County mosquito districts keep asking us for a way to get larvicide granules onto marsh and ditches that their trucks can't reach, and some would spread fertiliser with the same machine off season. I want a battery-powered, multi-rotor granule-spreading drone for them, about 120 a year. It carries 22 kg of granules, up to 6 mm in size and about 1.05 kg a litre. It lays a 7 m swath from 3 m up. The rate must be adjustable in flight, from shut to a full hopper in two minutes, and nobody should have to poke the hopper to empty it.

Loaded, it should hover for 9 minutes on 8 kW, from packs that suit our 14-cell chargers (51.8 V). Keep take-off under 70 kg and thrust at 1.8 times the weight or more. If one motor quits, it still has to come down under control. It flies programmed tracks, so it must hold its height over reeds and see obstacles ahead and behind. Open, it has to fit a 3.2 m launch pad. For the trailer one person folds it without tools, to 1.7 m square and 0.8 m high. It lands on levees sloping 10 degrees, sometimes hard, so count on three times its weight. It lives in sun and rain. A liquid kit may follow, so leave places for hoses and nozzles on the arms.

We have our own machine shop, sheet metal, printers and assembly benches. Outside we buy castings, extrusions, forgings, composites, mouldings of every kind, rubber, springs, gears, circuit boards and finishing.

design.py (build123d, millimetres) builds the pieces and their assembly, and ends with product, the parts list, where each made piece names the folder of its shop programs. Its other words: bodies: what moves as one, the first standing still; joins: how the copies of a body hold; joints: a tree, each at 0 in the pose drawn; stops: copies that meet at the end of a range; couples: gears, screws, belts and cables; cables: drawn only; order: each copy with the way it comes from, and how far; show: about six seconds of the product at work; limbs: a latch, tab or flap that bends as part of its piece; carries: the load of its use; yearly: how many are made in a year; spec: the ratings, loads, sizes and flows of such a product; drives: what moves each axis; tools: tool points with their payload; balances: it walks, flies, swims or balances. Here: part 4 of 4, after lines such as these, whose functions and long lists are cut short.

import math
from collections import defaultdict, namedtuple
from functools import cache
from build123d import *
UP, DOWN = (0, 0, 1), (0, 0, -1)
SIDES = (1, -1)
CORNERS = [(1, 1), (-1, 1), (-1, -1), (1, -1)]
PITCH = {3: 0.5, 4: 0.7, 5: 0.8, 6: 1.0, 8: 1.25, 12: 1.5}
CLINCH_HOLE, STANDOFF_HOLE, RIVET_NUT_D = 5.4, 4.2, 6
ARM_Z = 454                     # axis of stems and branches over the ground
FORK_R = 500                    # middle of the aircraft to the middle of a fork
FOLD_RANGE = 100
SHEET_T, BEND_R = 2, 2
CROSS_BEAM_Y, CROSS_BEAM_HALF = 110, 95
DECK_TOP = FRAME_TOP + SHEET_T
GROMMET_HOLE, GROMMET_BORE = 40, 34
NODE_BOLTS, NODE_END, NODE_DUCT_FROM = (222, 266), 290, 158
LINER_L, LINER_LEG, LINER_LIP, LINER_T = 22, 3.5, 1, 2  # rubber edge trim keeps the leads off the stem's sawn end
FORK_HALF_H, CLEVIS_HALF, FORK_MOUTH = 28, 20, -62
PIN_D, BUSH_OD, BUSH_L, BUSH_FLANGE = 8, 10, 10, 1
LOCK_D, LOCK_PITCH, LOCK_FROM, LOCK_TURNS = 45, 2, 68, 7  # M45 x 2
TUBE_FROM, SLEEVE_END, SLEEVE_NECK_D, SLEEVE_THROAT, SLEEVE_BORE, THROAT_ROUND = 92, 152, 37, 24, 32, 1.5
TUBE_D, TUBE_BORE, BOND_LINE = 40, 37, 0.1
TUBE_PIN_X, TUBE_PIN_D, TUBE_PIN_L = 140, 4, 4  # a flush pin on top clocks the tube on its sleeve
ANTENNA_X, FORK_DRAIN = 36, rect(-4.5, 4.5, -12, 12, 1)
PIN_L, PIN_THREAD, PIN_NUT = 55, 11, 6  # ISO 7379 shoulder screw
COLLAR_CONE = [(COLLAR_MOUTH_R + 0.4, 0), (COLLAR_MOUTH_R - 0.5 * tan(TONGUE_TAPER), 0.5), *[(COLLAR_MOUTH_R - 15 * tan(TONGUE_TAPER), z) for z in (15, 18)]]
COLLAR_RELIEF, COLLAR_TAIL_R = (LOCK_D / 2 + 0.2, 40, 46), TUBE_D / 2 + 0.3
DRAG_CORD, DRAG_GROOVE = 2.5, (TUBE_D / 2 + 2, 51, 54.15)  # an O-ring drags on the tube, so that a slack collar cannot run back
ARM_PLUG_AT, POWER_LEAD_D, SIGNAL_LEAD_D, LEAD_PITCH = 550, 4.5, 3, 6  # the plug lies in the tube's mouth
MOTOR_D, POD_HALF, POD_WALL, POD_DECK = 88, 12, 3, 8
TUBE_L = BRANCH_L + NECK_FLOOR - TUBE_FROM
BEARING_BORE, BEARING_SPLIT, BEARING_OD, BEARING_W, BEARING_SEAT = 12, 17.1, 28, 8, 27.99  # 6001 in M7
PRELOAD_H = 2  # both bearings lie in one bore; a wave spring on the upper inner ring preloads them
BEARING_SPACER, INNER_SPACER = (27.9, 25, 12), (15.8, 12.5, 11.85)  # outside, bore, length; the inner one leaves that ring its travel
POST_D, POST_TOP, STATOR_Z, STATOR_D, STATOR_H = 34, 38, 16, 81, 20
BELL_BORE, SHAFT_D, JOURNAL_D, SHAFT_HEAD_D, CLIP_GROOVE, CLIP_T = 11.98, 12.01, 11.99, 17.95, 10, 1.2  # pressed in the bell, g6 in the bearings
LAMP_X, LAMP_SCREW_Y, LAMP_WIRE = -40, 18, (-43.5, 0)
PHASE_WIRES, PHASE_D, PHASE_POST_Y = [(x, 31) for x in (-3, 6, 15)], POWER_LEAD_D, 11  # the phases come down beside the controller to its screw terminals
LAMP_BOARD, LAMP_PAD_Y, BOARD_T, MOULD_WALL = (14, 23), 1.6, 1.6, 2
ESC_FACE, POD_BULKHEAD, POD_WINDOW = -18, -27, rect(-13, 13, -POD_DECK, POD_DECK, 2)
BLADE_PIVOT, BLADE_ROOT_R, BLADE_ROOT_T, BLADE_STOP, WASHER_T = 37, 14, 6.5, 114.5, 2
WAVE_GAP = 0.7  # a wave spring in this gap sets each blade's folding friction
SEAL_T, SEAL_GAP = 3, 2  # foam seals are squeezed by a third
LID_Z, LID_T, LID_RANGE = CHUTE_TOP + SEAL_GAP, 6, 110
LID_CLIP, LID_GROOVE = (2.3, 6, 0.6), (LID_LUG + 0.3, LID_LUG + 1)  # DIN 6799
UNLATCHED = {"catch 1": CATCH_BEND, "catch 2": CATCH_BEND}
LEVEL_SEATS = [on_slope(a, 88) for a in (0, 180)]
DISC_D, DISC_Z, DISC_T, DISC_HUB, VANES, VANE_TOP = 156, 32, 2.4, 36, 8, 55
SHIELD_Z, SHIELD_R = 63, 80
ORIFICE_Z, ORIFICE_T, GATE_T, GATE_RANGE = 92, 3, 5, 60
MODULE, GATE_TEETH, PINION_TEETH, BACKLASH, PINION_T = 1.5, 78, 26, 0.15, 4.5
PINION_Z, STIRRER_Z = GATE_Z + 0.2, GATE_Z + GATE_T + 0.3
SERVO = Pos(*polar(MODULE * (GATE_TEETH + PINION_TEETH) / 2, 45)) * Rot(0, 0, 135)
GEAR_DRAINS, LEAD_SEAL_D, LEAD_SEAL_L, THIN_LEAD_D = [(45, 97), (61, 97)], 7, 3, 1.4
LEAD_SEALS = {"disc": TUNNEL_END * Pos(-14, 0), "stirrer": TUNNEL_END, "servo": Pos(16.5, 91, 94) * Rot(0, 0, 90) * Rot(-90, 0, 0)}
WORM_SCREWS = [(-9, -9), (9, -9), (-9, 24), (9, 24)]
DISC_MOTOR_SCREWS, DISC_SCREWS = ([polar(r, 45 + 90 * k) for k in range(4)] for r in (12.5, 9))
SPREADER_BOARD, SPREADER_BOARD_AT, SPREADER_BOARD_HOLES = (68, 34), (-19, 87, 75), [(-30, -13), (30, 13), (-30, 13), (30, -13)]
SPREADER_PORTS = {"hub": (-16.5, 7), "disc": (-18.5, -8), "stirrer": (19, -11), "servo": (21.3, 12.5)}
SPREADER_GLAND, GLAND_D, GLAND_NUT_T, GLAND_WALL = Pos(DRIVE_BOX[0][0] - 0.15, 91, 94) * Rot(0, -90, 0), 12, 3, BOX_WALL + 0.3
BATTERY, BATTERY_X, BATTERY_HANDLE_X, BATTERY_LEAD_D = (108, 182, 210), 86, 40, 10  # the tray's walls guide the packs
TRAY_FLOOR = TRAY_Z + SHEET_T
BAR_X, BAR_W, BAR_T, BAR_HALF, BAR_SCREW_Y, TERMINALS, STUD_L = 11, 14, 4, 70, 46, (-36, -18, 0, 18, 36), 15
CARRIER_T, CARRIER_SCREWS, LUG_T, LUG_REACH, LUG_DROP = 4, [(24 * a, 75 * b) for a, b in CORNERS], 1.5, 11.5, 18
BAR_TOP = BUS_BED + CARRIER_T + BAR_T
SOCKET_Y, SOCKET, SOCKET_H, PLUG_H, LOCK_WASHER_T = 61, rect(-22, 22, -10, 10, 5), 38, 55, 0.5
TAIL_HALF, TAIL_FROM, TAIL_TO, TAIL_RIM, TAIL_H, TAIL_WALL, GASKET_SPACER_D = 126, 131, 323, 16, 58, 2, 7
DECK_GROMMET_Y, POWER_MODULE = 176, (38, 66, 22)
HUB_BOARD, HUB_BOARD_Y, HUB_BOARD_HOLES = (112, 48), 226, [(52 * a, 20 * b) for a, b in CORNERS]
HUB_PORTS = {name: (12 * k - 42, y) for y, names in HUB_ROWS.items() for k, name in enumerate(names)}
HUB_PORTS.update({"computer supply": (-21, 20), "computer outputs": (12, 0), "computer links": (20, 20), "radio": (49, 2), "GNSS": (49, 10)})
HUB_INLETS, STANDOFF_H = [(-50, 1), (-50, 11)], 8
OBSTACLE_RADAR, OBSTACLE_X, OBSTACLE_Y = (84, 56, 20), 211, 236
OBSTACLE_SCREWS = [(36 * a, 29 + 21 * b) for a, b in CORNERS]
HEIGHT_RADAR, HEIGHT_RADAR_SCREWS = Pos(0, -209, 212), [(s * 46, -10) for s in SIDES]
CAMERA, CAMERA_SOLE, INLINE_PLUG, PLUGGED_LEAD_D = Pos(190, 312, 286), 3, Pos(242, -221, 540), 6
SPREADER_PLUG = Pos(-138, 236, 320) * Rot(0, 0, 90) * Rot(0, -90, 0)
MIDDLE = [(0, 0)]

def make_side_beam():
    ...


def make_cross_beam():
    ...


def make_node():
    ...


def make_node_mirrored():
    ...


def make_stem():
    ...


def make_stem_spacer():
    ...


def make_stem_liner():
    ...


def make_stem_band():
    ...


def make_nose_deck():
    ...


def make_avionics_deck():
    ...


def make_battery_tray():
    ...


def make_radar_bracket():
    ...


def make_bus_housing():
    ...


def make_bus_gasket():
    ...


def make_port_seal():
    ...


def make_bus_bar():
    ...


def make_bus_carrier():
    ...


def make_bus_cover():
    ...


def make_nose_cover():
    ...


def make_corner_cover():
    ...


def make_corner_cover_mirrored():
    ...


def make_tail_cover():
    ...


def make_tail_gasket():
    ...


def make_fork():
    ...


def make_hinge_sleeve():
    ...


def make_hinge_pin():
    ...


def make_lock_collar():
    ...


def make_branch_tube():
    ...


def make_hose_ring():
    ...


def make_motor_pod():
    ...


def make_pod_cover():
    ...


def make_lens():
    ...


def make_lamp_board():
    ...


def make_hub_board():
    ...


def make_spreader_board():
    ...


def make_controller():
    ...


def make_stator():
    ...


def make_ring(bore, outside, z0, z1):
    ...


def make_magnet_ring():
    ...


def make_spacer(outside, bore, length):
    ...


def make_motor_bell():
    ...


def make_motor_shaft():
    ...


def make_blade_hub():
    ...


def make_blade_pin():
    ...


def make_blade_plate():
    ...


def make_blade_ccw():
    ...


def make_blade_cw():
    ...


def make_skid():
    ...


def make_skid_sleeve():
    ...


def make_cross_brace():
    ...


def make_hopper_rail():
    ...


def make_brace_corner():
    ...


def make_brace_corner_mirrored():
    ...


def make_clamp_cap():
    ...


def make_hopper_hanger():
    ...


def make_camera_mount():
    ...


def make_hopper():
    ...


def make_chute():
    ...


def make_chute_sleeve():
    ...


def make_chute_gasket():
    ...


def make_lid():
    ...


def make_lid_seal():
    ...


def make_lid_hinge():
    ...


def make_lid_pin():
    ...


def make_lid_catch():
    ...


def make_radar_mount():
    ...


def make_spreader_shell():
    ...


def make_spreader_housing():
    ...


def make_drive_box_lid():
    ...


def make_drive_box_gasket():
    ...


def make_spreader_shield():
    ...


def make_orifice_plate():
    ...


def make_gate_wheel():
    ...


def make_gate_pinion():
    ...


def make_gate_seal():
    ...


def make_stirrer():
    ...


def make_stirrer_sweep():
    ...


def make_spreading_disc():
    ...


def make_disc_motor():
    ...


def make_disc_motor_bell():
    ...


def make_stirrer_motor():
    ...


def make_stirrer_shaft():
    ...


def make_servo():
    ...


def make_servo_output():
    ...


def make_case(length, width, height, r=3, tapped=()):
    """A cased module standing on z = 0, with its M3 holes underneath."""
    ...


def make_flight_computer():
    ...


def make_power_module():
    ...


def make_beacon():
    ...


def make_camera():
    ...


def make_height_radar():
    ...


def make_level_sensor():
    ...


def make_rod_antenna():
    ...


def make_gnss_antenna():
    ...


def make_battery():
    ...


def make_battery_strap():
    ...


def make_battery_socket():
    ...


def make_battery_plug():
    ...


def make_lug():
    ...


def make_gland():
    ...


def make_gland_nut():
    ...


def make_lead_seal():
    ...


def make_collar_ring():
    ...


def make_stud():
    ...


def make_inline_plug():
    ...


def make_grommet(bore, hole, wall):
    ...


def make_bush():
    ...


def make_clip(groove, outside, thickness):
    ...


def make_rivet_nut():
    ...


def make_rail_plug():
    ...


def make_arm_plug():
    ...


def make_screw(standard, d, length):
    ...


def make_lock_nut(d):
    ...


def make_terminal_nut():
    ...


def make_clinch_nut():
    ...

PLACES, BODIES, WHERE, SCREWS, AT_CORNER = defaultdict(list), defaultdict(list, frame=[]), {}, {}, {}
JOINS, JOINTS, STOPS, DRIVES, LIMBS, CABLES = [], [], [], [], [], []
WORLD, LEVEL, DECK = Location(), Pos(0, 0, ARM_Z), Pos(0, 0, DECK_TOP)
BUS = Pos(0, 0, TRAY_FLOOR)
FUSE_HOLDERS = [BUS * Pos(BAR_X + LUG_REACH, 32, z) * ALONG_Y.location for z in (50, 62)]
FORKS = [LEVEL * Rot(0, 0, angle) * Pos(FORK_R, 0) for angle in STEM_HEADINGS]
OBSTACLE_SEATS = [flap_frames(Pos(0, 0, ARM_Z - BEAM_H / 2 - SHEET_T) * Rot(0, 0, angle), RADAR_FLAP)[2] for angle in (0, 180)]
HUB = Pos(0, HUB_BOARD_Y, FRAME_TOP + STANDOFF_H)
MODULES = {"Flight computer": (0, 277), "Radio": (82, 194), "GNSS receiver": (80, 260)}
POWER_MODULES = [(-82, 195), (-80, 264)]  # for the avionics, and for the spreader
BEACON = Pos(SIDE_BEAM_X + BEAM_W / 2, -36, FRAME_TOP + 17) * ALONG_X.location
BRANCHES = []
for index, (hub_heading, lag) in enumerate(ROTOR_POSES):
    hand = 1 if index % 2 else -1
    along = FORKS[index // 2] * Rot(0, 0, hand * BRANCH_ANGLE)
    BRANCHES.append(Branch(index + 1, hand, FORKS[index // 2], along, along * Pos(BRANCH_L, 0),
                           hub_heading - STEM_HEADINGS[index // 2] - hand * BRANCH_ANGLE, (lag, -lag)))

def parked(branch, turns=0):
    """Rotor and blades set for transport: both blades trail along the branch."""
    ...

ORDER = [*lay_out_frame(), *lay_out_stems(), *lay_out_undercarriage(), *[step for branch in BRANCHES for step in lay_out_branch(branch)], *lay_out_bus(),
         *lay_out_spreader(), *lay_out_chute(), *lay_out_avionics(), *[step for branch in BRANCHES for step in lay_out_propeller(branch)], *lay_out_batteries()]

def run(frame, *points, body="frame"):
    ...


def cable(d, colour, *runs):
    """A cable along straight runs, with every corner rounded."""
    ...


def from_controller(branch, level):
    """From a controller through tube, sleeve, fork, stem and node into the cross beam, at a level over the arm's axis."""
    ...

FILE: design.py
def to_hub(port, under):
    """Up through the deck's grommet from a height below it, and over into a socket of the hub board."""
    x, y = HUB_PORTS[port]
    lane, crest = (x / 3.6, DECK_GROMMET_Y - y - 13), DECK_TOP + 44 + y / 2
    return run(WORLD, (*lane, under), (*lane, crest), (x, HUB_BOARD_Y + y, crest), (x, HUB_BOARD_Y + y, HUB.position.Z + BOARD_T))


def lay_harness():
    poles, lug_x, lug_z = ((1, "red"), (-1, "black")), BAR_X + LUG_REACH, TRAY_FLOOR + BAR_TOP - LUG_DROP
    for branch in BRANCHES:
        arm = f"fold {branch.number}"
        for pole, colour in poles:
            way, a, b, y = from_controller(branch, LEAD_PITCH * pole)
            outer = y > CROSS_BEAM_Y
            x, z, lug = a * (5 if outer else 10), ARM_Z + LEAD_PITCH * pole, (pole * lug_x, b * TERMINALS[3 + outer] + a * POWER_LEAD_D / 2)
            cable(POWER_LEAD_D, colour, way, run(WORLD, (x, b * y, z), (x, b * 78, z), (*lug, z), (*lug, lug_z)))
        way, a, b, y = from_controller(branch, 0)
        rise = to_hub(f"motor {branch.number}", ARM_Z)
        cable(SIGNAL_LEAD_D, "grey", way, run(WORLD, (rise[0][1].X, b * y, ARM_Z)), rise)
        for (x, y), colour in zip(PHASE_WIRES, ("red", "yellow", "blue")):
            cable(PHASE_D, colour, run(branch.pod, (x, y, STATOR_Z - 2.5), (x, y, -4), (x, PHASE_POST_Y + 3, -4), body=arm))
        for pole, colour in poles:
            cable(1, colour, run(branch.pod, (ESC_FACE, 5 * pole, -4), (LAMP_WIRE[0], LAMP_PAD_Y * pole, -4), (LAMP_WIRE[0], LAMP_PAD_Y * pole, -POD_HALF), body=arm))

    # Payload and sensor leads run outside the hopper to the rear, and up through the deck.
    def astern(port, x, z):
        return [*run(WORLD, (x, 236, z)), *to_hub(port, z)]

    def over_shoulders(s):
        return run(WORLD, (s * 197, -166, 236), (s * 197, -160, 290), (s * 176, -100, 290), (s * 176, 160, 290), (s * 172, 196, 290), (s * 146, 236, 290))

    def spreader_port(name, high, pin=0):
        return run(Pos(*SPREADER_BOARD_AT) * Pos(pin, 0), (*SPREADER_PORTS[name], high), (*SPREADER_PORTS[name], BOARD_T))

    avionics, payload = (DECK * Pos(*at, POWER_MODULE[2]) for at in POWER_MODULES)
    lane, video = (8, DECK_GROMMET_Y - 10), (MODULES["Radio"][0] - 8, MODULES["Radio"][1] + 12)
    cable(4, "black", run(Rot(0, 0, 180) * CAMERA, (18, -18, 30), (18, -90, 30)), run(WORLD, (-176, -120, 408), (-176, 150, 408), (-100, 150, 408), (*lane, 408)),
          run(DECK, (*lane, 47), (*video, 47), (*video, 20)))
    cable(4, "black", run(OBSTACLE_SEATS[1], (0, 29, SHEET_T), (0, 29, -50)), run(WORLD, (-184, -120, 414), (-184, 156, 414), (-100, 156, 414)), to_hub("front radar", 414))
    cable(4, "black", run(LEVEL_SEATS[1], (0, 18, 7), (0, 60, 7)), run(WORLD, (-160, -100, 196)), over_shoulders(-1), astern("left level", -146, 380))
    cable(PLUGGED_LEAD_D, "black", run(SPREADER_GLAND, (0, 0, -6), (0, 0, 3), (0, 0, 46)), run(SPREADER_PLUG, (-90, 0, 0), (0, 0, 0)),
          run(WORLD, (SPREADER_PLUG.position.X, 236, 388), (-5, DECK_GROMMET_Y + 1, 388)), run(DECK, (-5, DECK_GROMMET_Y + 1, 50)), run(payload, (3, 0, 28), (3, 0, 0)))
    cable(4, "black", run(LEVEL_SEATS[0], (0, 18, 7), (0, 50, 10)), run(WORLD, (150, 60, 182), (156, 150, 205), (138, 236, 250)), astern("right level", 138, 388))
    cable(4, "black", run(HEIGHT_RADAR, (54, 8, -12), (110, 8, -12)), run(WORLD, (172, -172, 216)), over_shoulders(1), astern("height radar", 146, 380))
    cable(4, "black", run(OBSTACLE_SEATS[0], (0, 29, SHEET_T), (0, 29, -84)), run(WORLD, (100, 156, 391)), to_hub("rear radar", 391))
    cable(3, "black", run(BEACON, (34, -27, 8), (34, -92, 8)), run(WORLD, (170, 30, 409), (170, 150, 409), (100, 150, 409)), to_hub("beacon", 409))
    cable(PLUGGED_LEAD_D, "black", run(FORKS[3], (ANTENNA_X - 10, 0, FORK_HALF_H + 14), (-30, 4, FORK_HALF_H + 20)), run(INLINE_PLUG, (48, 0, 0), (0, 0, 0), (-89, 0, 0)),
          run(WORLD, (153, -90, 536), (153, -20, 398), (153, 163, 398), (100, 163, 398)), to_hub("compass", 398))

    # Inside the tail cover
    for k, (module, fuse, inlet) in enumerate(zip((avionics, payload), FUSE_HOLDERS, HUB_INLETS)):
        for pole, colour in poles:
            x, y, z, low = 1.5 * pole - 6 * k, DECK_GROMMET_Y - 12, ARM_Z - 13, fuse.position.Z
            cable(2.5, colour, run(WORLD, (pole * lug_x, 5 * k - 2.5, lug_z), (pole * lug_x, 5 * k - 2.5, low), (pole * lug_x, fuse.position.Y, low), (pole * lug_x, 58, low), (x, 78, z), (x, y, z)),
                  run(DECK, (x, y, 33)), run(module, (3 * pole, -26, 11), (3 * pole, -26, 0)))
            cable(2.5, colour, run(module, (15, 14 + 2 * pole, 0), (15, 14 + 2 * pole, 18)), run(HUB * Pos(0, 2 * pole), (*inlet, 34), (*inlet, BOARD_T)))
    cable(3, "grey", run(payload, (9, 0, 0), (9, 0, 23)), run(HUB, (*HUB_PORTS["spreader"], 39), (*HUB_PORTS["spreader"], BOARD_T)))  # the spreader lead's CAN pair
    for port, name, x, top in (("computer supply", "Flight computer", -32, 16), ("computer outputs", "Flight computer", 0, 32), ("computer links", "Flight computer", 32, 16),
                               ("radio", "Radio", 0, 20), ("GNSS", "GNSS receiver", 0, 15)):
        cable(3, "grey", run(DECK * Pos(x, 0), (*MODULES[name], top), (*MODULES[name], 46)), run(HUB, (*HUB_PORTS[port], 40), (*HUB_PORTS[port], BOARD_T)))
    for k, fork in enumerate(FORKS):  # antenna leads
        (a, b), up = CORNERS[k], 1 if k % 2 else -1
        (x, y), top = (MODULES["GNSS receiver"], 15) if k % 2 else (MODULES["Radio"], 20)
        lane = (3 * k - 4.5, DECK_GROMMET_Y + 12)
        cable(1.8, "black", run(fork, (ANTENNA_X, 0, up * (FORK_HALF_H - 12)), (ANTENNA_X, 0, 0), (22, 0, 0), (12, 6.2, 3), (-20, 6.2, 12), (NODE_DUCT_FROM + 30 - FORK_R, 6.2, 12)),
              run(LEVEL, (a * CROSS_BEAM_Y, b * CROSS_BEAM_Y, 12), (lane[0], b * CROSS_BEAM_Y, 12), (*lane, 12)), run(DECK, (*lane, 50), (x + 8 * b, y - 16, 50), (x + 8 * b, y - 16, top)))

    plug_top = BAR_TOP + SOCKET_H + PLUG_H
    for s in SIDES:  # battery leads
        for pole, colour in poles:
            outlet, contact, crest = (s * (BATTERY_X + 26), s * (SOCKET_Y + 8 * s * pole)), (pole * BAR_X, s * SOCKET_Y), plug_top + 44 - 6 * s * pole
            cable(BATTERY_LEAD_D, colour, run(BUS, (*outlet, BATTERY[2]), (*outlet, crest), (*contact, crest), (*contact, plug_top)))

    # Inside the spreader
    def sealed(name, x):
        return run(LEAD_SEALS[name], (x, 0, -LEAD_SEAL_L - 6), (x, 0, 4))

    for k, ((a, b), colour) in enumerate(zip(CORNERS, ("red", "yellow", "blue", "black"))):  # the lead's cores, from the gland to their plug
        cable(2, colour, run(SPREADER_GLAND, (a, b, -6), (a, b, -8)), spreader_port("hub", 19 + a, 4 * k - 6))
    for pin, colour in ((-1, "red"), (0, "white"), (1, "black")):
        x = THIN_LEAD_D * pin
        cable(THIN_LEAD_D, colour, run(SERVO, (30, x - 2, 91), (36, x - 2, 91)), sealed("servo", -x), spreader_port("servo", 17, 2 * pin))
        cable(THIN_LEAD_D, colour, run(WORLD, (x, 14.5, SHIELD_Z), (x, 14.5, 68.4), (x - 14, 36, 68.4)), sealed("disc", x), spreader_port("disc", 17 - x, 4 * pin))
        if pin:
            cable(THIN_LEAD_D, colour, run(LEAD_SEALS["stirrer"], (pin, 0, -9.5), (pin, 0, 4)), spreader_port("stirrer", 15, pin))


lay_harness()

if __name__ == "__main__":
    def copies(piece, shape):
        return [at * shape for at in PLACES[piece]]

    def screw_copies(piece):
        return copies(piece, make_screw(*SCREWS[piece][1:]))

    assembly = Compound(children=[
        *copies("Side beam", make_side_beam()),  # Side beam
        *copies("Cross beam", make_cross_beam()),  # Cross beam
        *copies("Node", make_node()),  # Node
        *copies("Node mirrored", make_node_mirrored()),  # Node mirrored
        *copies("Stem", make_stem()),  # Stem
        *copies("Stem band", make_stem_band()),  # Stem band
        *copies("Nose deck", make_nose_deck()),  # Nose deck
        *copies("Battery tray", make_battery_tray()),  # Battery tray
        *copies("Radar bracket", make_radar_bracket()),  # Radar bracket
        *copies("Avionics deck", make_avionics_deck()),  # Avionics deck
        *copies("Bus housing", make_bus_housing()),  # Bus housing
        *copies("Bus bar", make_bus_bar()),  # Bus bar
        *copies("Bus cover", make_bus_cover()),  # Bus cover
        *copies("Nose cover", make_nose_cover()),  # Nose cover
        *copies("Corner cover", make_corner_cover()),  # Corner cover
        *copies("Corner cover mirrored", make_corner_cover_mirrored()),  # Corner cover mirrored
        *copies("Tail cover", make_tail_cover()),  # Tail cover
        *copies("Tail gasket", make_tail_gasket()),  # Tail gasket
        *copies("Fork", make_fork()),  # Fork
        *copies("Hinge sleeve", make_hinge_sleeve()),  # Hinge sleeve
        *copies("Lock collar", make_lock_collar()),  # Lock collar
        *copies("Hinge pin", make_hinge_pin()),  # Hinge pin
        *copies("Hose ring", make_hose_ring()),  # Hose ring
        *copies("Motor pod", make_motor_pod()),  # Motor pod
        *copies("Pod cover", make_pod_cover()),  # Pod cover
        *copies("Lamp board", make_lamp_board()),  # Lamp board
        *copies("Green lens", make_lens()),  # Green lens
        *copies("Red lens", make_lens()),  # Red lens
        *copies("White lens", make_lens()),  # White lens
        *copies("Motor bell", make_motor_bell()),  # Motor bell
        *copies("Motor shaft", make_motor_shaft()),  # Motor shaft
        *copies("Blade hub", make_blade_hub()),  # Blade hub
        *copies("Blade plate", make_blade_plate()),  # Blade plate
        *copies("Blade CCW", make_blade_ccw()),  # Blade CCW
        *copies("Blade CW", make_blade_cw()),  # Blade CW
        *copies("Skid", make_skid()),  # Skid
        *copies("Skid sleeve", make_skid_sleeve()),  # Skid sleeve
        *copies("Cross brace", make_cross_brace()),  # Cross brace
        *copies("Hopper rail", make_hopper_rail()),  # Hopper rail
        *copies("Brace corner", make_brace_corner()),  # Brace corner
        *copies("Brace corner mirrored", make_brace_corner_mirrored()),  # Brace corner mirrored
        *copies("Clamp cap", make_clamp_cap()),  # Clamp cap
        *copies("Hopper hanger", make_hopper_hanger()),  # Hopper hanger
        *copies("Camera mount", make_camera_mount()),  # Camera mount
        *copies("Radar mount", make_radar_mount()),  # Radar mount
        *copies("Hopper", make_hopper()),  # Hopper
        *copies("Chute", make_chute()),  # Chute
        *copies("Chute sleeve", make_chute_sleeve()),  # Chute sleeve
        *copies("Lid", make_lid()),  # Lid
        *copies("Lid seal", make_lid_seal()),  # Lid seal
        *copies("Lid hinge", make_lid_hinge()),  # Lid hinge
        *copies("Lid catch", make_lid_catch()),  # Lid catch
        *copies("Spreader housing", make_spreader_housing()),  # Spreader housing
        *copies("Spreader shell", make_spreader_shell()),  # Spreader shell
        *copies("Drive box lid", make_drive_box_lid()),  # Drive box lid
        *copies("Spreader shield", make_spreader_shield()),  # Spreader shield
        *copies("Orifice plate", make_orifice_plate()),  # Orifice plate
        *copies("Gate wheel", make_gate_wheel()),  # Gate wheel
        *copies("Gate pinion", make_gate_pinion()),  # Gate pinion
        *copies("Stirrer", make_stirrer()),  # Stirrer
        *copies("Stirrer sweep", make_stirrer_sweep()),  # Stirrer sweep
        *copies("Spreading disc", make_spreading_disc()),  # Spreading disc
        *copies("Hub board", make_hub_board()),  # Hub board
        *copies("Spreader board", make_spreader_board()),  # Spreader board
        *copies("Branch tube", make_branch_tube()),  # Branch tube
        *copies("Stator", make_stator()),  # Stator
        *copies("Magnet ring", make_magnet_ring()),  # Magnet ring
        *copies("Controller", make_controller()),  # Controller
        *copies("Hinge bush", make_bush()),  # Hinge bush
        *copies("Battery", make_battery()),  # Battery
        *copies("Battery strap", make_battery_strap()),  # Battery strap
        *copies("Battery socket", make_battery_socket()),  # Battery socket
        *copies("Inline plug", make_inline_plug()),  # Inline plug
        *copies("Battery plug", make_battery_plug()),  # Battery plug
        *copies("Flight computer", make_flight_computer()),  # Flight computer
        *copies("Power module", make_power_module()),  # Power module
        *copies("Radio", make_case(38, 62, 20)),  # Radio
        *copies("GNSS receiver", make_case(36, 52, 15)),  # GNSS receiver
        *copies("Beacon", make_beacon()),  # Beacon
        *copies("Camera", make_camera()),  # Camera
        *copies("Obstacle radar", make_case(*OBSTACLE_RADAR, tapped=[(x, y - 29) for x, y in OBSTACLE_SCREWS])),  # Obstacle radar
        *copies("Height radar", make_height_radar()),  # Height radar
        *copies("Level sensor", make_level_sensor()),  # Level sensor
        *copies("Rod antenna", make_rod_antenna()),  # Rod antenna
        *copies("GNSS antenna", make_gnss_antenna()),  # GNSS antenna
        *copies("Disc motor", make_disc_motor()),  # Disc motor
        *copies("Disc motor bell", make_disc_motor_bell()),  # Disc motor bell
        *copies("Stirrer motor", make_stirrer_motor()),  # Stirrer motor
        *copies("Stirrer shaft", make_stirrer_shaft()),  # Stirrer shaft
        *copies("Servo", make_servo()),  # Servo
        *copies("Servo output", make_servo_output()),  # Servo output
        *copies("Grommet", make_grommet(GROMMET_BORE, GROMMET_HOLE, SHEET_T)),  # Grommet
        *copies("Cable gland", make_gland()),  # Cable gland
        *copies("Gland nut", make_gland_nut()),  # Gland nut
        *copies("Lead seal", make_lead_seal()),  # Lead seal
        *copies("Rivet nut M4", make_rivet_nut()),  # Rivet nut M4
        *copies("Bearing outer ring", make_ring(BEARING_SPLIT + 0.04, BEARING_OD, 0, BEARING_W)),  # Bearing outer ring
        *copies("Bearing inner ring", make_ring(BEARING_BORE, BEARING_SPLIT, 0, BEARING_W)),  # Bearing inner ring
        *copies("Shaft clip", make_clip(CLIP_GROOVE, 20, CLIP_T)),  # Shaft clip
        *copies("Blade washer", make_ring(10.5, 20, 0, WASHER_T)),  # Blade washer
        *copies("Spring washer M10", make_ring(10.5, 20, 0, WAVE_GAP)),  # Spring washer M10
        *copies("Spring washer M6", make_ring(6.4, 12, 0, LOCK_WASHER_T)),  # Spring washer M6
        *copies("Preload spring", make_ring(12.5, 17, 0, PRELOAD_H)),  # Preload spring
        *copies("Bearing spacer", make_spacer(*BEARING_SPACER)),  # Bearing spacer
        *copies("Inner spacer", make_spacer(*INNER_SPACER)),  # Inner spacer
        *copies("Blade pin", make_blade_pin()),  # Blade pin
        *copies("Collar O-ring", make_collar_ring()),  # Collar O-ring
        *copies("Tube pin", make_ring(2.4, TUBE_PIN_D, -TUBE_PIN_L, 0)),  # Tube pin
        *copies("Lock nut M4", make_lock_nut(4)),  # Lock nut M4
        *copies("Lock nut M5", make_lock_nut(5)),  # Lock nut M5
        *copies("Lock nut M6", make_lock_nut(6)),  # Lock nut M6
        *copies("Clinch nut M4", make_clinch_nut()),  # Clinch nut M4
        *copies("Standoff M3", make_ring(3, STANDOFF_HOLE, 0, STANDOFF_H)),  # Standoff M3
        *copies("Lid pin", make_lid_pin()),  # Lid pin
        *copies("Lid clip", make_clip(*LID_CLIP)),  # Lid clip
        *copies("Stem spacer", make_stem_spacer()),  # Stem spacer
        *copies("Chute gasket", make_chute_gasket()),  # Chute gasket
        *copies("Gate seal", make_gate_seal()),  # Gate seal
        *copies("Gate bush", make_ring(6.04, 10, 0, ORIFICE_T + GATE_T)),  # Gate bush
        *copies("Washer M3", make_ring(3.2, 7, 0, 0.5)),  # Washer M3
        *copies("Bus gasket", make_bus_gasket()),  # Bus gasket
        *copies("Port seal", make_port_seal()),  # Port seal
        *copies("Gasket spacer", make_ring(4.3, GASKET_SPACER_D, 0, SEAL_GAP)),  # Gasket spacer
        *copies("Rail plug", make_rail_plug()),  # Rail plug
        *copies("Arm plug", make_arm_plug()),  # Arm plug
        *copies("Fuse holder", make_ring(2.5, 10, -18, 18)),  # Fuse holder
        *copies("Insert M3", make_ring(3, 4, -6, 0)),  # Insert M3
        *copies("Stem liner", make_stem_liner()),  # Stem liner
        *copies("Drive box gasket", make_drive_box_gasket()),  # Drive box gasket
        *copies("Bus carrier", make_bus_carrier()),  # Bus carrier
        *copies("Terminal stud", make_stud()),  # Terminal stud
        *copies("Terminal nut", make_terminal_nut()),  # Terminal nut
        *copies("Cable lug", make_lug()),  # Cable lug
        *screw_copies("Countersunk screw M3x8"),  # Countersunk screw M3x8
        *screw_copies("Set screw M4x6"),  # Set screw M4x6
        *screw_copies("Cap screw M3x10"),  # Cap screw M3x10
        *screw_copies("Cap screw M3x30"),  # Cap screw M3x30
        *screw_copies("Cap screw M4x40"),  # Cap screw M4x40
        *screw_copies("Cap screw M5x40"),  # Cap screw M5x40
        *screw_copies("Cap screw M5x65"),  # Cap screw M5x65
        *screw_copies("Cap screw M5x70"),  # Cap screw M5x70
        *screw_copies("Cap screw M5x75"),  # Cap screw M5x75
        *screw_copies("Button screw M3x8"),  # Button screw M3x8
        *screw_copies("Button screw M3x14"),  # Button screw M3x14
        *screw_copies("Button screw M4x8"),  # Button screw M4x8
        *screw_copies("Button screw M4x12"),  # Button screw M4x12
        *screw_copies("Button screw M4x14"),  # Button screw M4x14
        *screw_copies("Button screw M4x30"),  # Button screw M4x30
        *screw_copies("Button screw M5x10"),  # Button screw M5x10
        *screw_copies("Button screw M5x12"),  # Button screw M5x12
        *screw_copies("Button screw M5x14"),  # Button screw M5x14
        *screw_copies("Button screw M6x12"),  # Button screw M6x12
        *screw_copies("Tapping screw 2.9x9.5"),  # Tapping screw 2.9x9.5
        *screw_copies("Tapping screw 2.9x13"),  # Tapping screw 2.9x13
        *screw_copies("Tapping screw 3.5x13"),  # Tapping screw 3.5x13
    ])


def made(name, material, finish, folder=None, **more):
    return {name: {"folder": folder or name.lower().replace(" ", "_"), "material": material, "finish": finish, **more}}


def bought(name, sold_as, material, finish, grams, **more):
    return {name: {"bought": sold_as, "material": material, "finish": finish, "grams": grams, **more}}


def threads(places, d, z0, z1, male=False):
    return [{"male": male, "d": d, "pitch": PITCH.get(d, LOCK_PITCH), "from": [x, y, z0], "to": [x, y, z1]} for x, y in places]


def every(branch_values):
    return {name: value for branch in BRANCHES for name, value in branch_values(branch).items()}


WROUGHT, CAST, SHEET_ALLOY, ACETAL = "aluminium 6061-T6", "aluminium A356", "aluminium 5052-H32", "acetal (POM)"
BLACK, ANODISED, BLACK_PLASTIC, WHITE_PLASTIC = "#1c1e23 paint", "#1c1e23 anodised aluminium", "#191b20 plastic", "#f3f3f1 plastic"
ROTOR_MOTOR = "frameless brushless outrunner motor 8120, 100 rpm/V, 52 V, 1100 W rated, 3000 W peak"
DISC_MOTOR = "brushless outrunner motor 4210 with built-in driver and sealed bearings, 12 V 45 W"
STIRRER_MOTOR = "worm gear motor 4632-370, 12 V 8 W, 10 rpm"
GATE_SERVO = "low-profile servo 5 V 6 W, 2 N m, 180 degrees, IP67"
BATTERY_CONNECTOR = "sealed anti-spark connector, IP65 when mated, 10 mm contacts, 180 A, 360 A peak"

product = {
    "name": "Eight-rotor granule-spreading drone",
    "yearly": 120,
    "pieces": {
        **made("Side beam", WROUGHT, ANODISED), **made("Cross beam", WROUGHT, ANODISED), **made("Node", CAST, BLACK), **made("Node mirrored", CAST, BLACK),
        **made("Stem", WROUGHT, ANODISED), **made("Stem spacer", WROUGHT, "aluminium"), **made("Stem band", ACETAL, BLACK_PLASTIC),
        **made("Nose deck", SHEET_ALLOY, ANODISED), **made("Battery tray", SHEET_ALLOY, ANODISED), **made("Radar bracket", SHEET_ALLOY, ANODISED),
        **made("Avionics deck", SHEET_ALLOY, ANODISED),
        **made("Bus housing", "PA6-GF30 V0", BLACK_PLASTIC), **made("Bus bar", "copper", "#c9cacc steel"), **made("Bus carrier", "phenolic laminate", "#6a3d22 plastic"), **made("Bus cover", "ABS V0", BLACK_PLASTIC),
        **made("Nose cover", "ASA", WHITE_PLASTIC), **made("Corner cover", "ASA", WHITE_PLASTIC), **made("Corner cover mirrored", "ASA", WHITE_PLASTIC),
        **made("Tail cover", "ASA", WHITE_PLASTIC), **made("Tail gasket", "foam", "black rubber"),
        **made("Bus gasket", "foam", "black rubber"), **made("Port seal", "foam", "black rubber"), **made("Chute gasket", "foam", "black rubber"),
        **made("Drive box gasket", "foam", "black rubber"), **made("Gate seal", "felt", "grey felt"), **made("Lid pin", "stainless steel 303", "stainless steel"),
        **made("Fork", CAST, BLACK),
        **made("Hinge sleeve", CAST, BLACK, threads=[{"male": True, "d": LOCK_D, "pitch": LOCK_PITCH, "from": [LOCK_FROM, 0, 0], "to": [TUBE_FROM, 0, 0]}]),
        **made("Lock collar", WROUGHT, ANODISED, threads=threads(MIDDLE, LOCK_D, COLLAR_CONE[-1][1], COLLAR_RELIEF[1])),
        **made("Hose ring", ACETAL, BLACK_PLASTIC),
        **made("Motor pod", CAST, BLACK), **made("Pod cover", "PA6-GF30", BLACK_PLASTIC), **made("Lamp board", "FR4", "white plastic"),
        **made("Green lens", "PC", "#35e065 plastic", "lens"), **made("Red lens", "PC", "#ff4030 plastic", "lens"), **made("White lens", "PC", "#e8e4ee plastic", "lens"),
        **made("Motor bell", WROUGHT, ANODISED), **made("Motor shaft", "stainless steel 303", "stainless steel"),
        **made("Bearing spacer", WROUGHT, "aluminium"), **made("Inner spacer", WROUGHT, "aluminium"),
        **made("Blade hub", WROUGHT, ANODISED), **made("Blade plate", "aluminium 7075-T6", ANODISED), **made("Blade pin", "stainless steel 303", "stainless steel"),
        **made("Blade CCW", "PA6-GF30", "#2b2c30 plastic"), **made("Blade CW", "PA6-GF30", "#2b2c30 plastic"),
        **made("Skid", WROUGHT, ANODISED), **made("Skid sleeve", "foam", "black rubber"), **made("Cross brace", WROUGHT, ANODISED), **made("Hopper rail", WROUGHT, ANODISED),
        **made("Brace corner", CAST, BLACK), **made("Brace corner mirrored", CAST, BLACK), **made("Clamp cap", CAST, BLACK),
        **made("Hopper hanger", WROUGHT, ANODISED), **made("Camera mount", "ASA", WHITE_PLASTIC), **made("Radar mount", "ASA", BLACK_PLASTIC),
        **made("Hopper", "HDPE", "#e6ddd0 plastic"), **made("Chute", "HDPE", BLACK_PLASTIC), **made("Chute sleeve", "ASA", BLACK_PLASTIC),
        **made("Lid", "ASA", BLACK_PLASTIC), **made("Lid seal", "foam", "black rubber"), **made("Lid hinge", "ASA", BLACK_PLASTIC), **made("Lid catch", "ASA", "#e0d020 plastic"),
        **made("Spreader housing", "PA6-GF30", BLACK_PLASTIC), **made("Spreader shell", "PA6-GF30", BLACK_PLASTIC),
        **made("Drive box lid", "ASA", BLACK_PLASTIC), **made("Spreader shield", SHEET_ALLOY, "aluminium"),
        **made("Orifice plate", SHEET_ALLOY, "aluminium"), **made("Gate wheel", ACETAL, WHITE_PLASTIC), **made("Gate pinion", WROUGHT, ANODISED),
        **made("Stirrer", WROUGHT, ANODISED), **made("Stirrer sweep", "stainless spring steel 301", "stainless steel"), **made("Spreading disc", "PA6-GF30", "#77777a plastic"),
        **made("Hub board", "FR4", "green plastic"), **made("Spreader board", "FR4", "green plastic"),
        **bought("Branch tube", f"roll-wrapped carbon-fibre tube {TUBE_D} x {TUBE_BORE} x {TUBE_L}, cut and drilled", "carbon fibre", "#2a2c31 plastic", 134),
        **bought("Stator", ROTOR_MOTOR, "electrical steel M270-35A", "copper", 370), **bought("Magnet ring", ROTOR_MOTOR, "mild steel S235", BLACK, 150),
        **bought("Controller", "potted field-oriented motor controller 60 V 80 A on an aluminium base, with PWM input, screw terminals and a 12 V 0.3 A lamp output", WROUGHT, BLACK_PLASTIC, 70),
        **bought("Hinge pin", f"shoulder screw ISO 7379 {PIN_D} x {PIN_L}, M{PIN_NUT}", "stainless steel 304", "stainless steel", 29, threads=threads(MIDDLE, PIN_NUT, -PIN_L, -PIN_L - PIN_THREAD, True)),
        **bought("Hinge bush", "flanged wrapped bronze bush 8 x 10 x 11", "bronze", "bronze", 3),
        **bought("Battery", "lithium battery pack 14S 51.8 V 18 Ah in a sealed hard case, IP65, with protection circuit and thermistor", "PC", "#25272c plastic", 6200),
        **bought("Battery strap", "two-part webbing strap 38 mm with cam buckle and eyelet ends", "fabric", "black fabric", 45, flexible=True),
        **bought("Battery socket", f"{BATTERY_CONNECTOR}, bus bar socket", "PA6", BLACK_PLASTIC, 45, threads=threads([(s * BAR_X, 0) for s in SIDES], 6, 0, 10)),
        **bought("Battery plug", f"{BATTERY_CONNECTOR}, keyed plug with grip", "PA6", "#f0a020 plastic", 65),
        **bought("Cable lug", "tinned tubular cable lug 10 mm2, M5, angled 90 degrees", "copper", "#c9cacc steel", 7),
        **bought("Terminal nut", "hexagon nut M5 with captive conical spring washer", "stainless steel 304", "stainless steel", 1.7, threads=threads(MIDDLE, 5, 0, 5.9)),
        **bought("Stem liner", f"EPDM edge trim, L profile, sold by the metre, {LINER_L} mm long", "rubber", "black rubber", 0.3),
        **bought("Spring washer M10", "wave spring 10.5 x 20 x 0.25, 2 free, 60 N at 0.7", "stainless spring steel 301", "stainless steel", 0.5),  # drawn as the room it takes
        **bought("Preload spring", "multi-turn wave spring 12.5 x 17, 3 free, 40 N at 2", "stainless steel 304", "stainless steel", 0.6),  # drawn as the room it takes
        **bought("Tube pin", f"slotted spring pin ISO 8752 {TUBE_PIN_D} x {TUBE_PIN_L}", "stainless steel 304", "stainless steel", 0.25),
        **bought("Inline plug", "keyed four-way in-line connector 15 A, mated pair", "PA6", "#f0a020 plastic", 5),
        **bought("Arm plug", "keyed in-line connector 45 A, 90 A peak, with two signal pins, mated pair", "PA6", "#f0a020 plastic", 15),
        **bought("Fuse holder", "in-line fuse holder with fuse 5 x 20, 5 A, 125 V DC", "PA6", BLACK_PLASTIC, 6),
        **bought("Gasket spacer", "round spacer 4.3 x 7 x 2", "PA6", WHITE_PLASTIC, 0.1),
        **bought("Rail plug", "ribbed end plug for tube 18 x 1.5", "LDPE", BLACK_PLASTIC, 1),
        **bought("Gate bush", "sintered bronze bush 6 x 10 x 8", "sintered bronze", "bronze", 3),
        **bought("Flight computer", "flight computer with inertial sensors, compass, barometer, two supply inputs, two CAN and five serial ports, 5 V 4 W", WROUGHT, "#e07020 plastic", 75),
        **bought("Power module", "DC-DC converter 60 V to 12 V 15 A with current limit", WROUGHT, "aluminium", 90),
        **bought("Radio", "control and video radio 2.4 GHz, 12 V 5 W", WROUGHT, BLACK, 70),
        **bought("GNSS receiver", "two-antenna RTK receiver 5 V 1 W", WROUGHT, BLACK, 45),
        **bought("Beacon", "remote identification beacon 12 V 1 W", "PC", BLACK_PLASTIC, 45),
        **bought("Camera", "pilot's camera 12 V 2 W, IP67", "PC", WHITE_PLASTIC, 80, threads=threads([(s * 11, 0) for s in SIDES], 3, 0, 8)),
        **bought("Obstacle radar", "obstacle radar 24 GHz, 12 V 2 W, IP67", "PC", BLACK_PLASTIC, 90, threads=threads([(x, y - 29) for x, y in OBSTACLE_SCREWS], 3, 0, 8)),
        **bought("Height radar", "radar altimeter 24 GHz, 12 V 2 W, IP67", "PC", BLACK_PLASTIC, 95),
        **bought("Level sensor", "capacitive level sensor 12 V with NPN open-collector output, IP67", "PC", BLACK_PLASTIC, 15),
        **bought("Rod antenna", "rod antenna 2.4 GHz with M8 stud", "TPU", BLACK_PLASTIC, 25, threads=threads(MIDDLE, 8, 0, -12, True)),
        **bought("GNSS antenna", "satellite antenna with compass and M8 stud", "PC", BLACK_PLASTIC, 45, threads=threads(MIDDLE, 8, 0, -12, True)),
        **bought("Disc motor", DISC_MOTOR, WROUGHT, BLACK, 75, threads=threads(DISC_MOTOR_SCREWS, 3, SHIELD_Z, SHIELD_Z - 7)),
        **bought("Disc motor bell", DISC_MOTOR, WROUGHT, BLACK, 45, threads=threads(DISC_SCREWS, 3, DISC_HUB, DISC_HUB + 5)),
        **bought("Stirrer motor", STIRRER_MOTOR, "zinc", "zinc steel", 150, threads=threads(WORM_SCREWS, 3, 0, -7)),
        **bought("Stirrer shaft", STIRRER_MOTOR, "stainless steel 304", "stainless steel", 8),
        **bought("Servo", GATE_SERVO, "PA6", BLACK_PLASTIC, 50),
        **bought("Servo output", GATE_SERVO, "stainless steel 304", "stainless steel", 4, threads=threads(MIDDLE, 3, PINION_Z + PINION_T - 0.2, PINION_Z + PINION_T - 9)),
        **bought("Grommet", "rubber grommet 34 x 40 x 2", "rubber EPDM", "black rubber", 3),
        **bought("Gland nut", "lock nut M12 x 1.5 for a cable gland", "PA6", BLACK_PLASTIC, 0.4, threads=threads(MIDDLE, GLAND_D, 0, GLAND_NUT_T)),
        **bought("Lead seal", "silicone wire seal for a 7 mm hole, up to three leads", "silicone", "black rubber", 0.15),
        **bought("Rivet nut M4", "knurled closed-end rivet nut M4 x 14", "stainless steel 304", "stainless steel", 1, threads=threads(MIDDLE, 4, 0, -10)),
        "Bearing outer ring": {"bought": "BEARING 6001"}, "Bearing inner ring": {"bought": "BEARING 6001"}, "Shaft clip": {"bought": "DIN6799 10"},
        "Blade washer": {"bought": "NYLON M10"}, "Clinch nut M4": {"bought": "CLINCH M4"}, **{f"Lock nut M{d}": {"bought": f"ISO10511 M{d}"} for d in (4, 5, 6)},
        "Standoff M3": {"bought": "STANDOFF M3x8"}, "Lid clip": {"bought": "DIN6799 2.3"}, "Washer M3": {"bought": "ISO7089 M3"},
        "Insert M3": {"bought": "INSERT M3x6"}, "Terminal stud": {"bought": f"STUD M5x{STUD_L}"}, "Cable gland": {"bought": "GLAND M12", "finish": BLACK_PLASTIC},
        "Collar O-ring": {"bought": f"ORING {TUBE_D}x{DRAG_CORD}"}, "Spring washer M6": {"bought": "DIN137 M6"},
        **{piece: {"bought": sizes[0], "finish": "stainless steel"} for piece, sizes in SCREWS.items()},
    },
    "bodies": BODIES,
    # Beams, stems, spacers and liners are bonded with toughened epoxy in a jig, on masked faces, and their bolts are tightened when it has cured
    "joins": JOINS,
    "joints": JOINTS,
    "stops": STOPS,
    "limbs": LIMBS,
    "couples": [{"follows": "gate pinion", "drive": "gate", "ratio": -GATE_TEETH / PINION_TEETH, "between": ["Gate pinion-1", "Gate wheel-1"]}],
    "drives": DRIVES,
    "tools": [{"on": "Hopper-1", "at": [0, -140, 370], "payload_kg": 22}],  # 21 litres of fertiliser, as they heap from the chute
    "balances": True,
    # 51.8 V, 160 A hovering, 463 A peak: two batteries > 35 mm2 leads and anti-spark plugs (the hard stop) > bus bars > a 4 mm2 pair to each 80 A controller > three phases to its stator.
    # 12 V, 2 A, avionics: bus bars > 5 A fuse > first power module > hub board > a resettable fuse each > radio (which feeds the camera and takes its video), beacon, compass, three radars, two level sensors.
    # 12 V, 5.3 A, 11 A peak, payload: bus bars > 5 A fuse > second power module > spreader board > disc motor (4 A) and, by a reversing bridge that limits at 0.85 A, stirrer (0.7 A). It backs the radio up through a diode on the hub board.
    # 5 V, 2 A, twice: each power module > its own fuse and converter on the hub board > one input of the flight computer; the first feeds the GNSS receiver too.
    # 5 V, 2 A: spreader board > gate servo. 12 V, 110 mA: each controller > its lamp board.
    # Flight computer > hub board > a PWM lead of its own to each controller, which stops without pulses: the radio's kill command ends them. Radio, radars and beacon have a serial line each, level sensors an input each.
    # CAN 1: flight computer > GNSS receiver > compass. CAN 2: flight computer > spreader board. Each is one line, with 120 ohms at both ends.
    # The braided sleeving on each arm's leads, plugs at boards and modules, cable ties, and the putty that closes each grommet round its leads are left out
    "cables": CABLES,
    "order": ORDER,
    "show": [
        {"move": {**every(lambda b: {f"rotor {b.number}": 360, f"blade {b.number}a": -b.lags[0], f"blade {b.number}b": -b.lags[1]}), "disc": 360}, "light": True, "seconds": 0.8},
        {"move": {**every(lambda b: {f"rotor {b.number}": 2160}), "disc": 1800, "stirrer": -130, "gate": GATE_RANGE}, "seconds": 2.2, "steady": True},
        {"move": {**every(lambda b: {f"rotor {b.number}": parked(b, 7)[f"rotor {b.number}"]}), "disc": 2160, "gate": 0}, "seconds": 1},
        {"move": {**every(lambda b: {**parked(b, 7), f"lock {b.number}": 360 * LOCK_TURNS}), **UNLATCHED}, "seconds": 0.9},
        {"move": {f"fold {b.number}": FOLD_RANGE for b in BRANCHES if b.side > 0}, "seconds": 0.9},
        {"move": {**{f"fold {b.number}": 65 for b in BRANCHES if b.side < 0}, "lid": LID_RANGE}, "seconds": 0.8},
    ],
    "carries": [{"on": ["Hopper-1"], "newtons": 220}],
    "spec": {"grams": 38400,  # an estimate: 26 kg empty and two batteries of 6.2 kg
             "volts": 51.8, "watts": 8000, "run_hours": 0.15,
             "loads": [{"on": "Motor pod-1", "newtons": 150, "way": UP}]},  # a rotor's full thrust
}
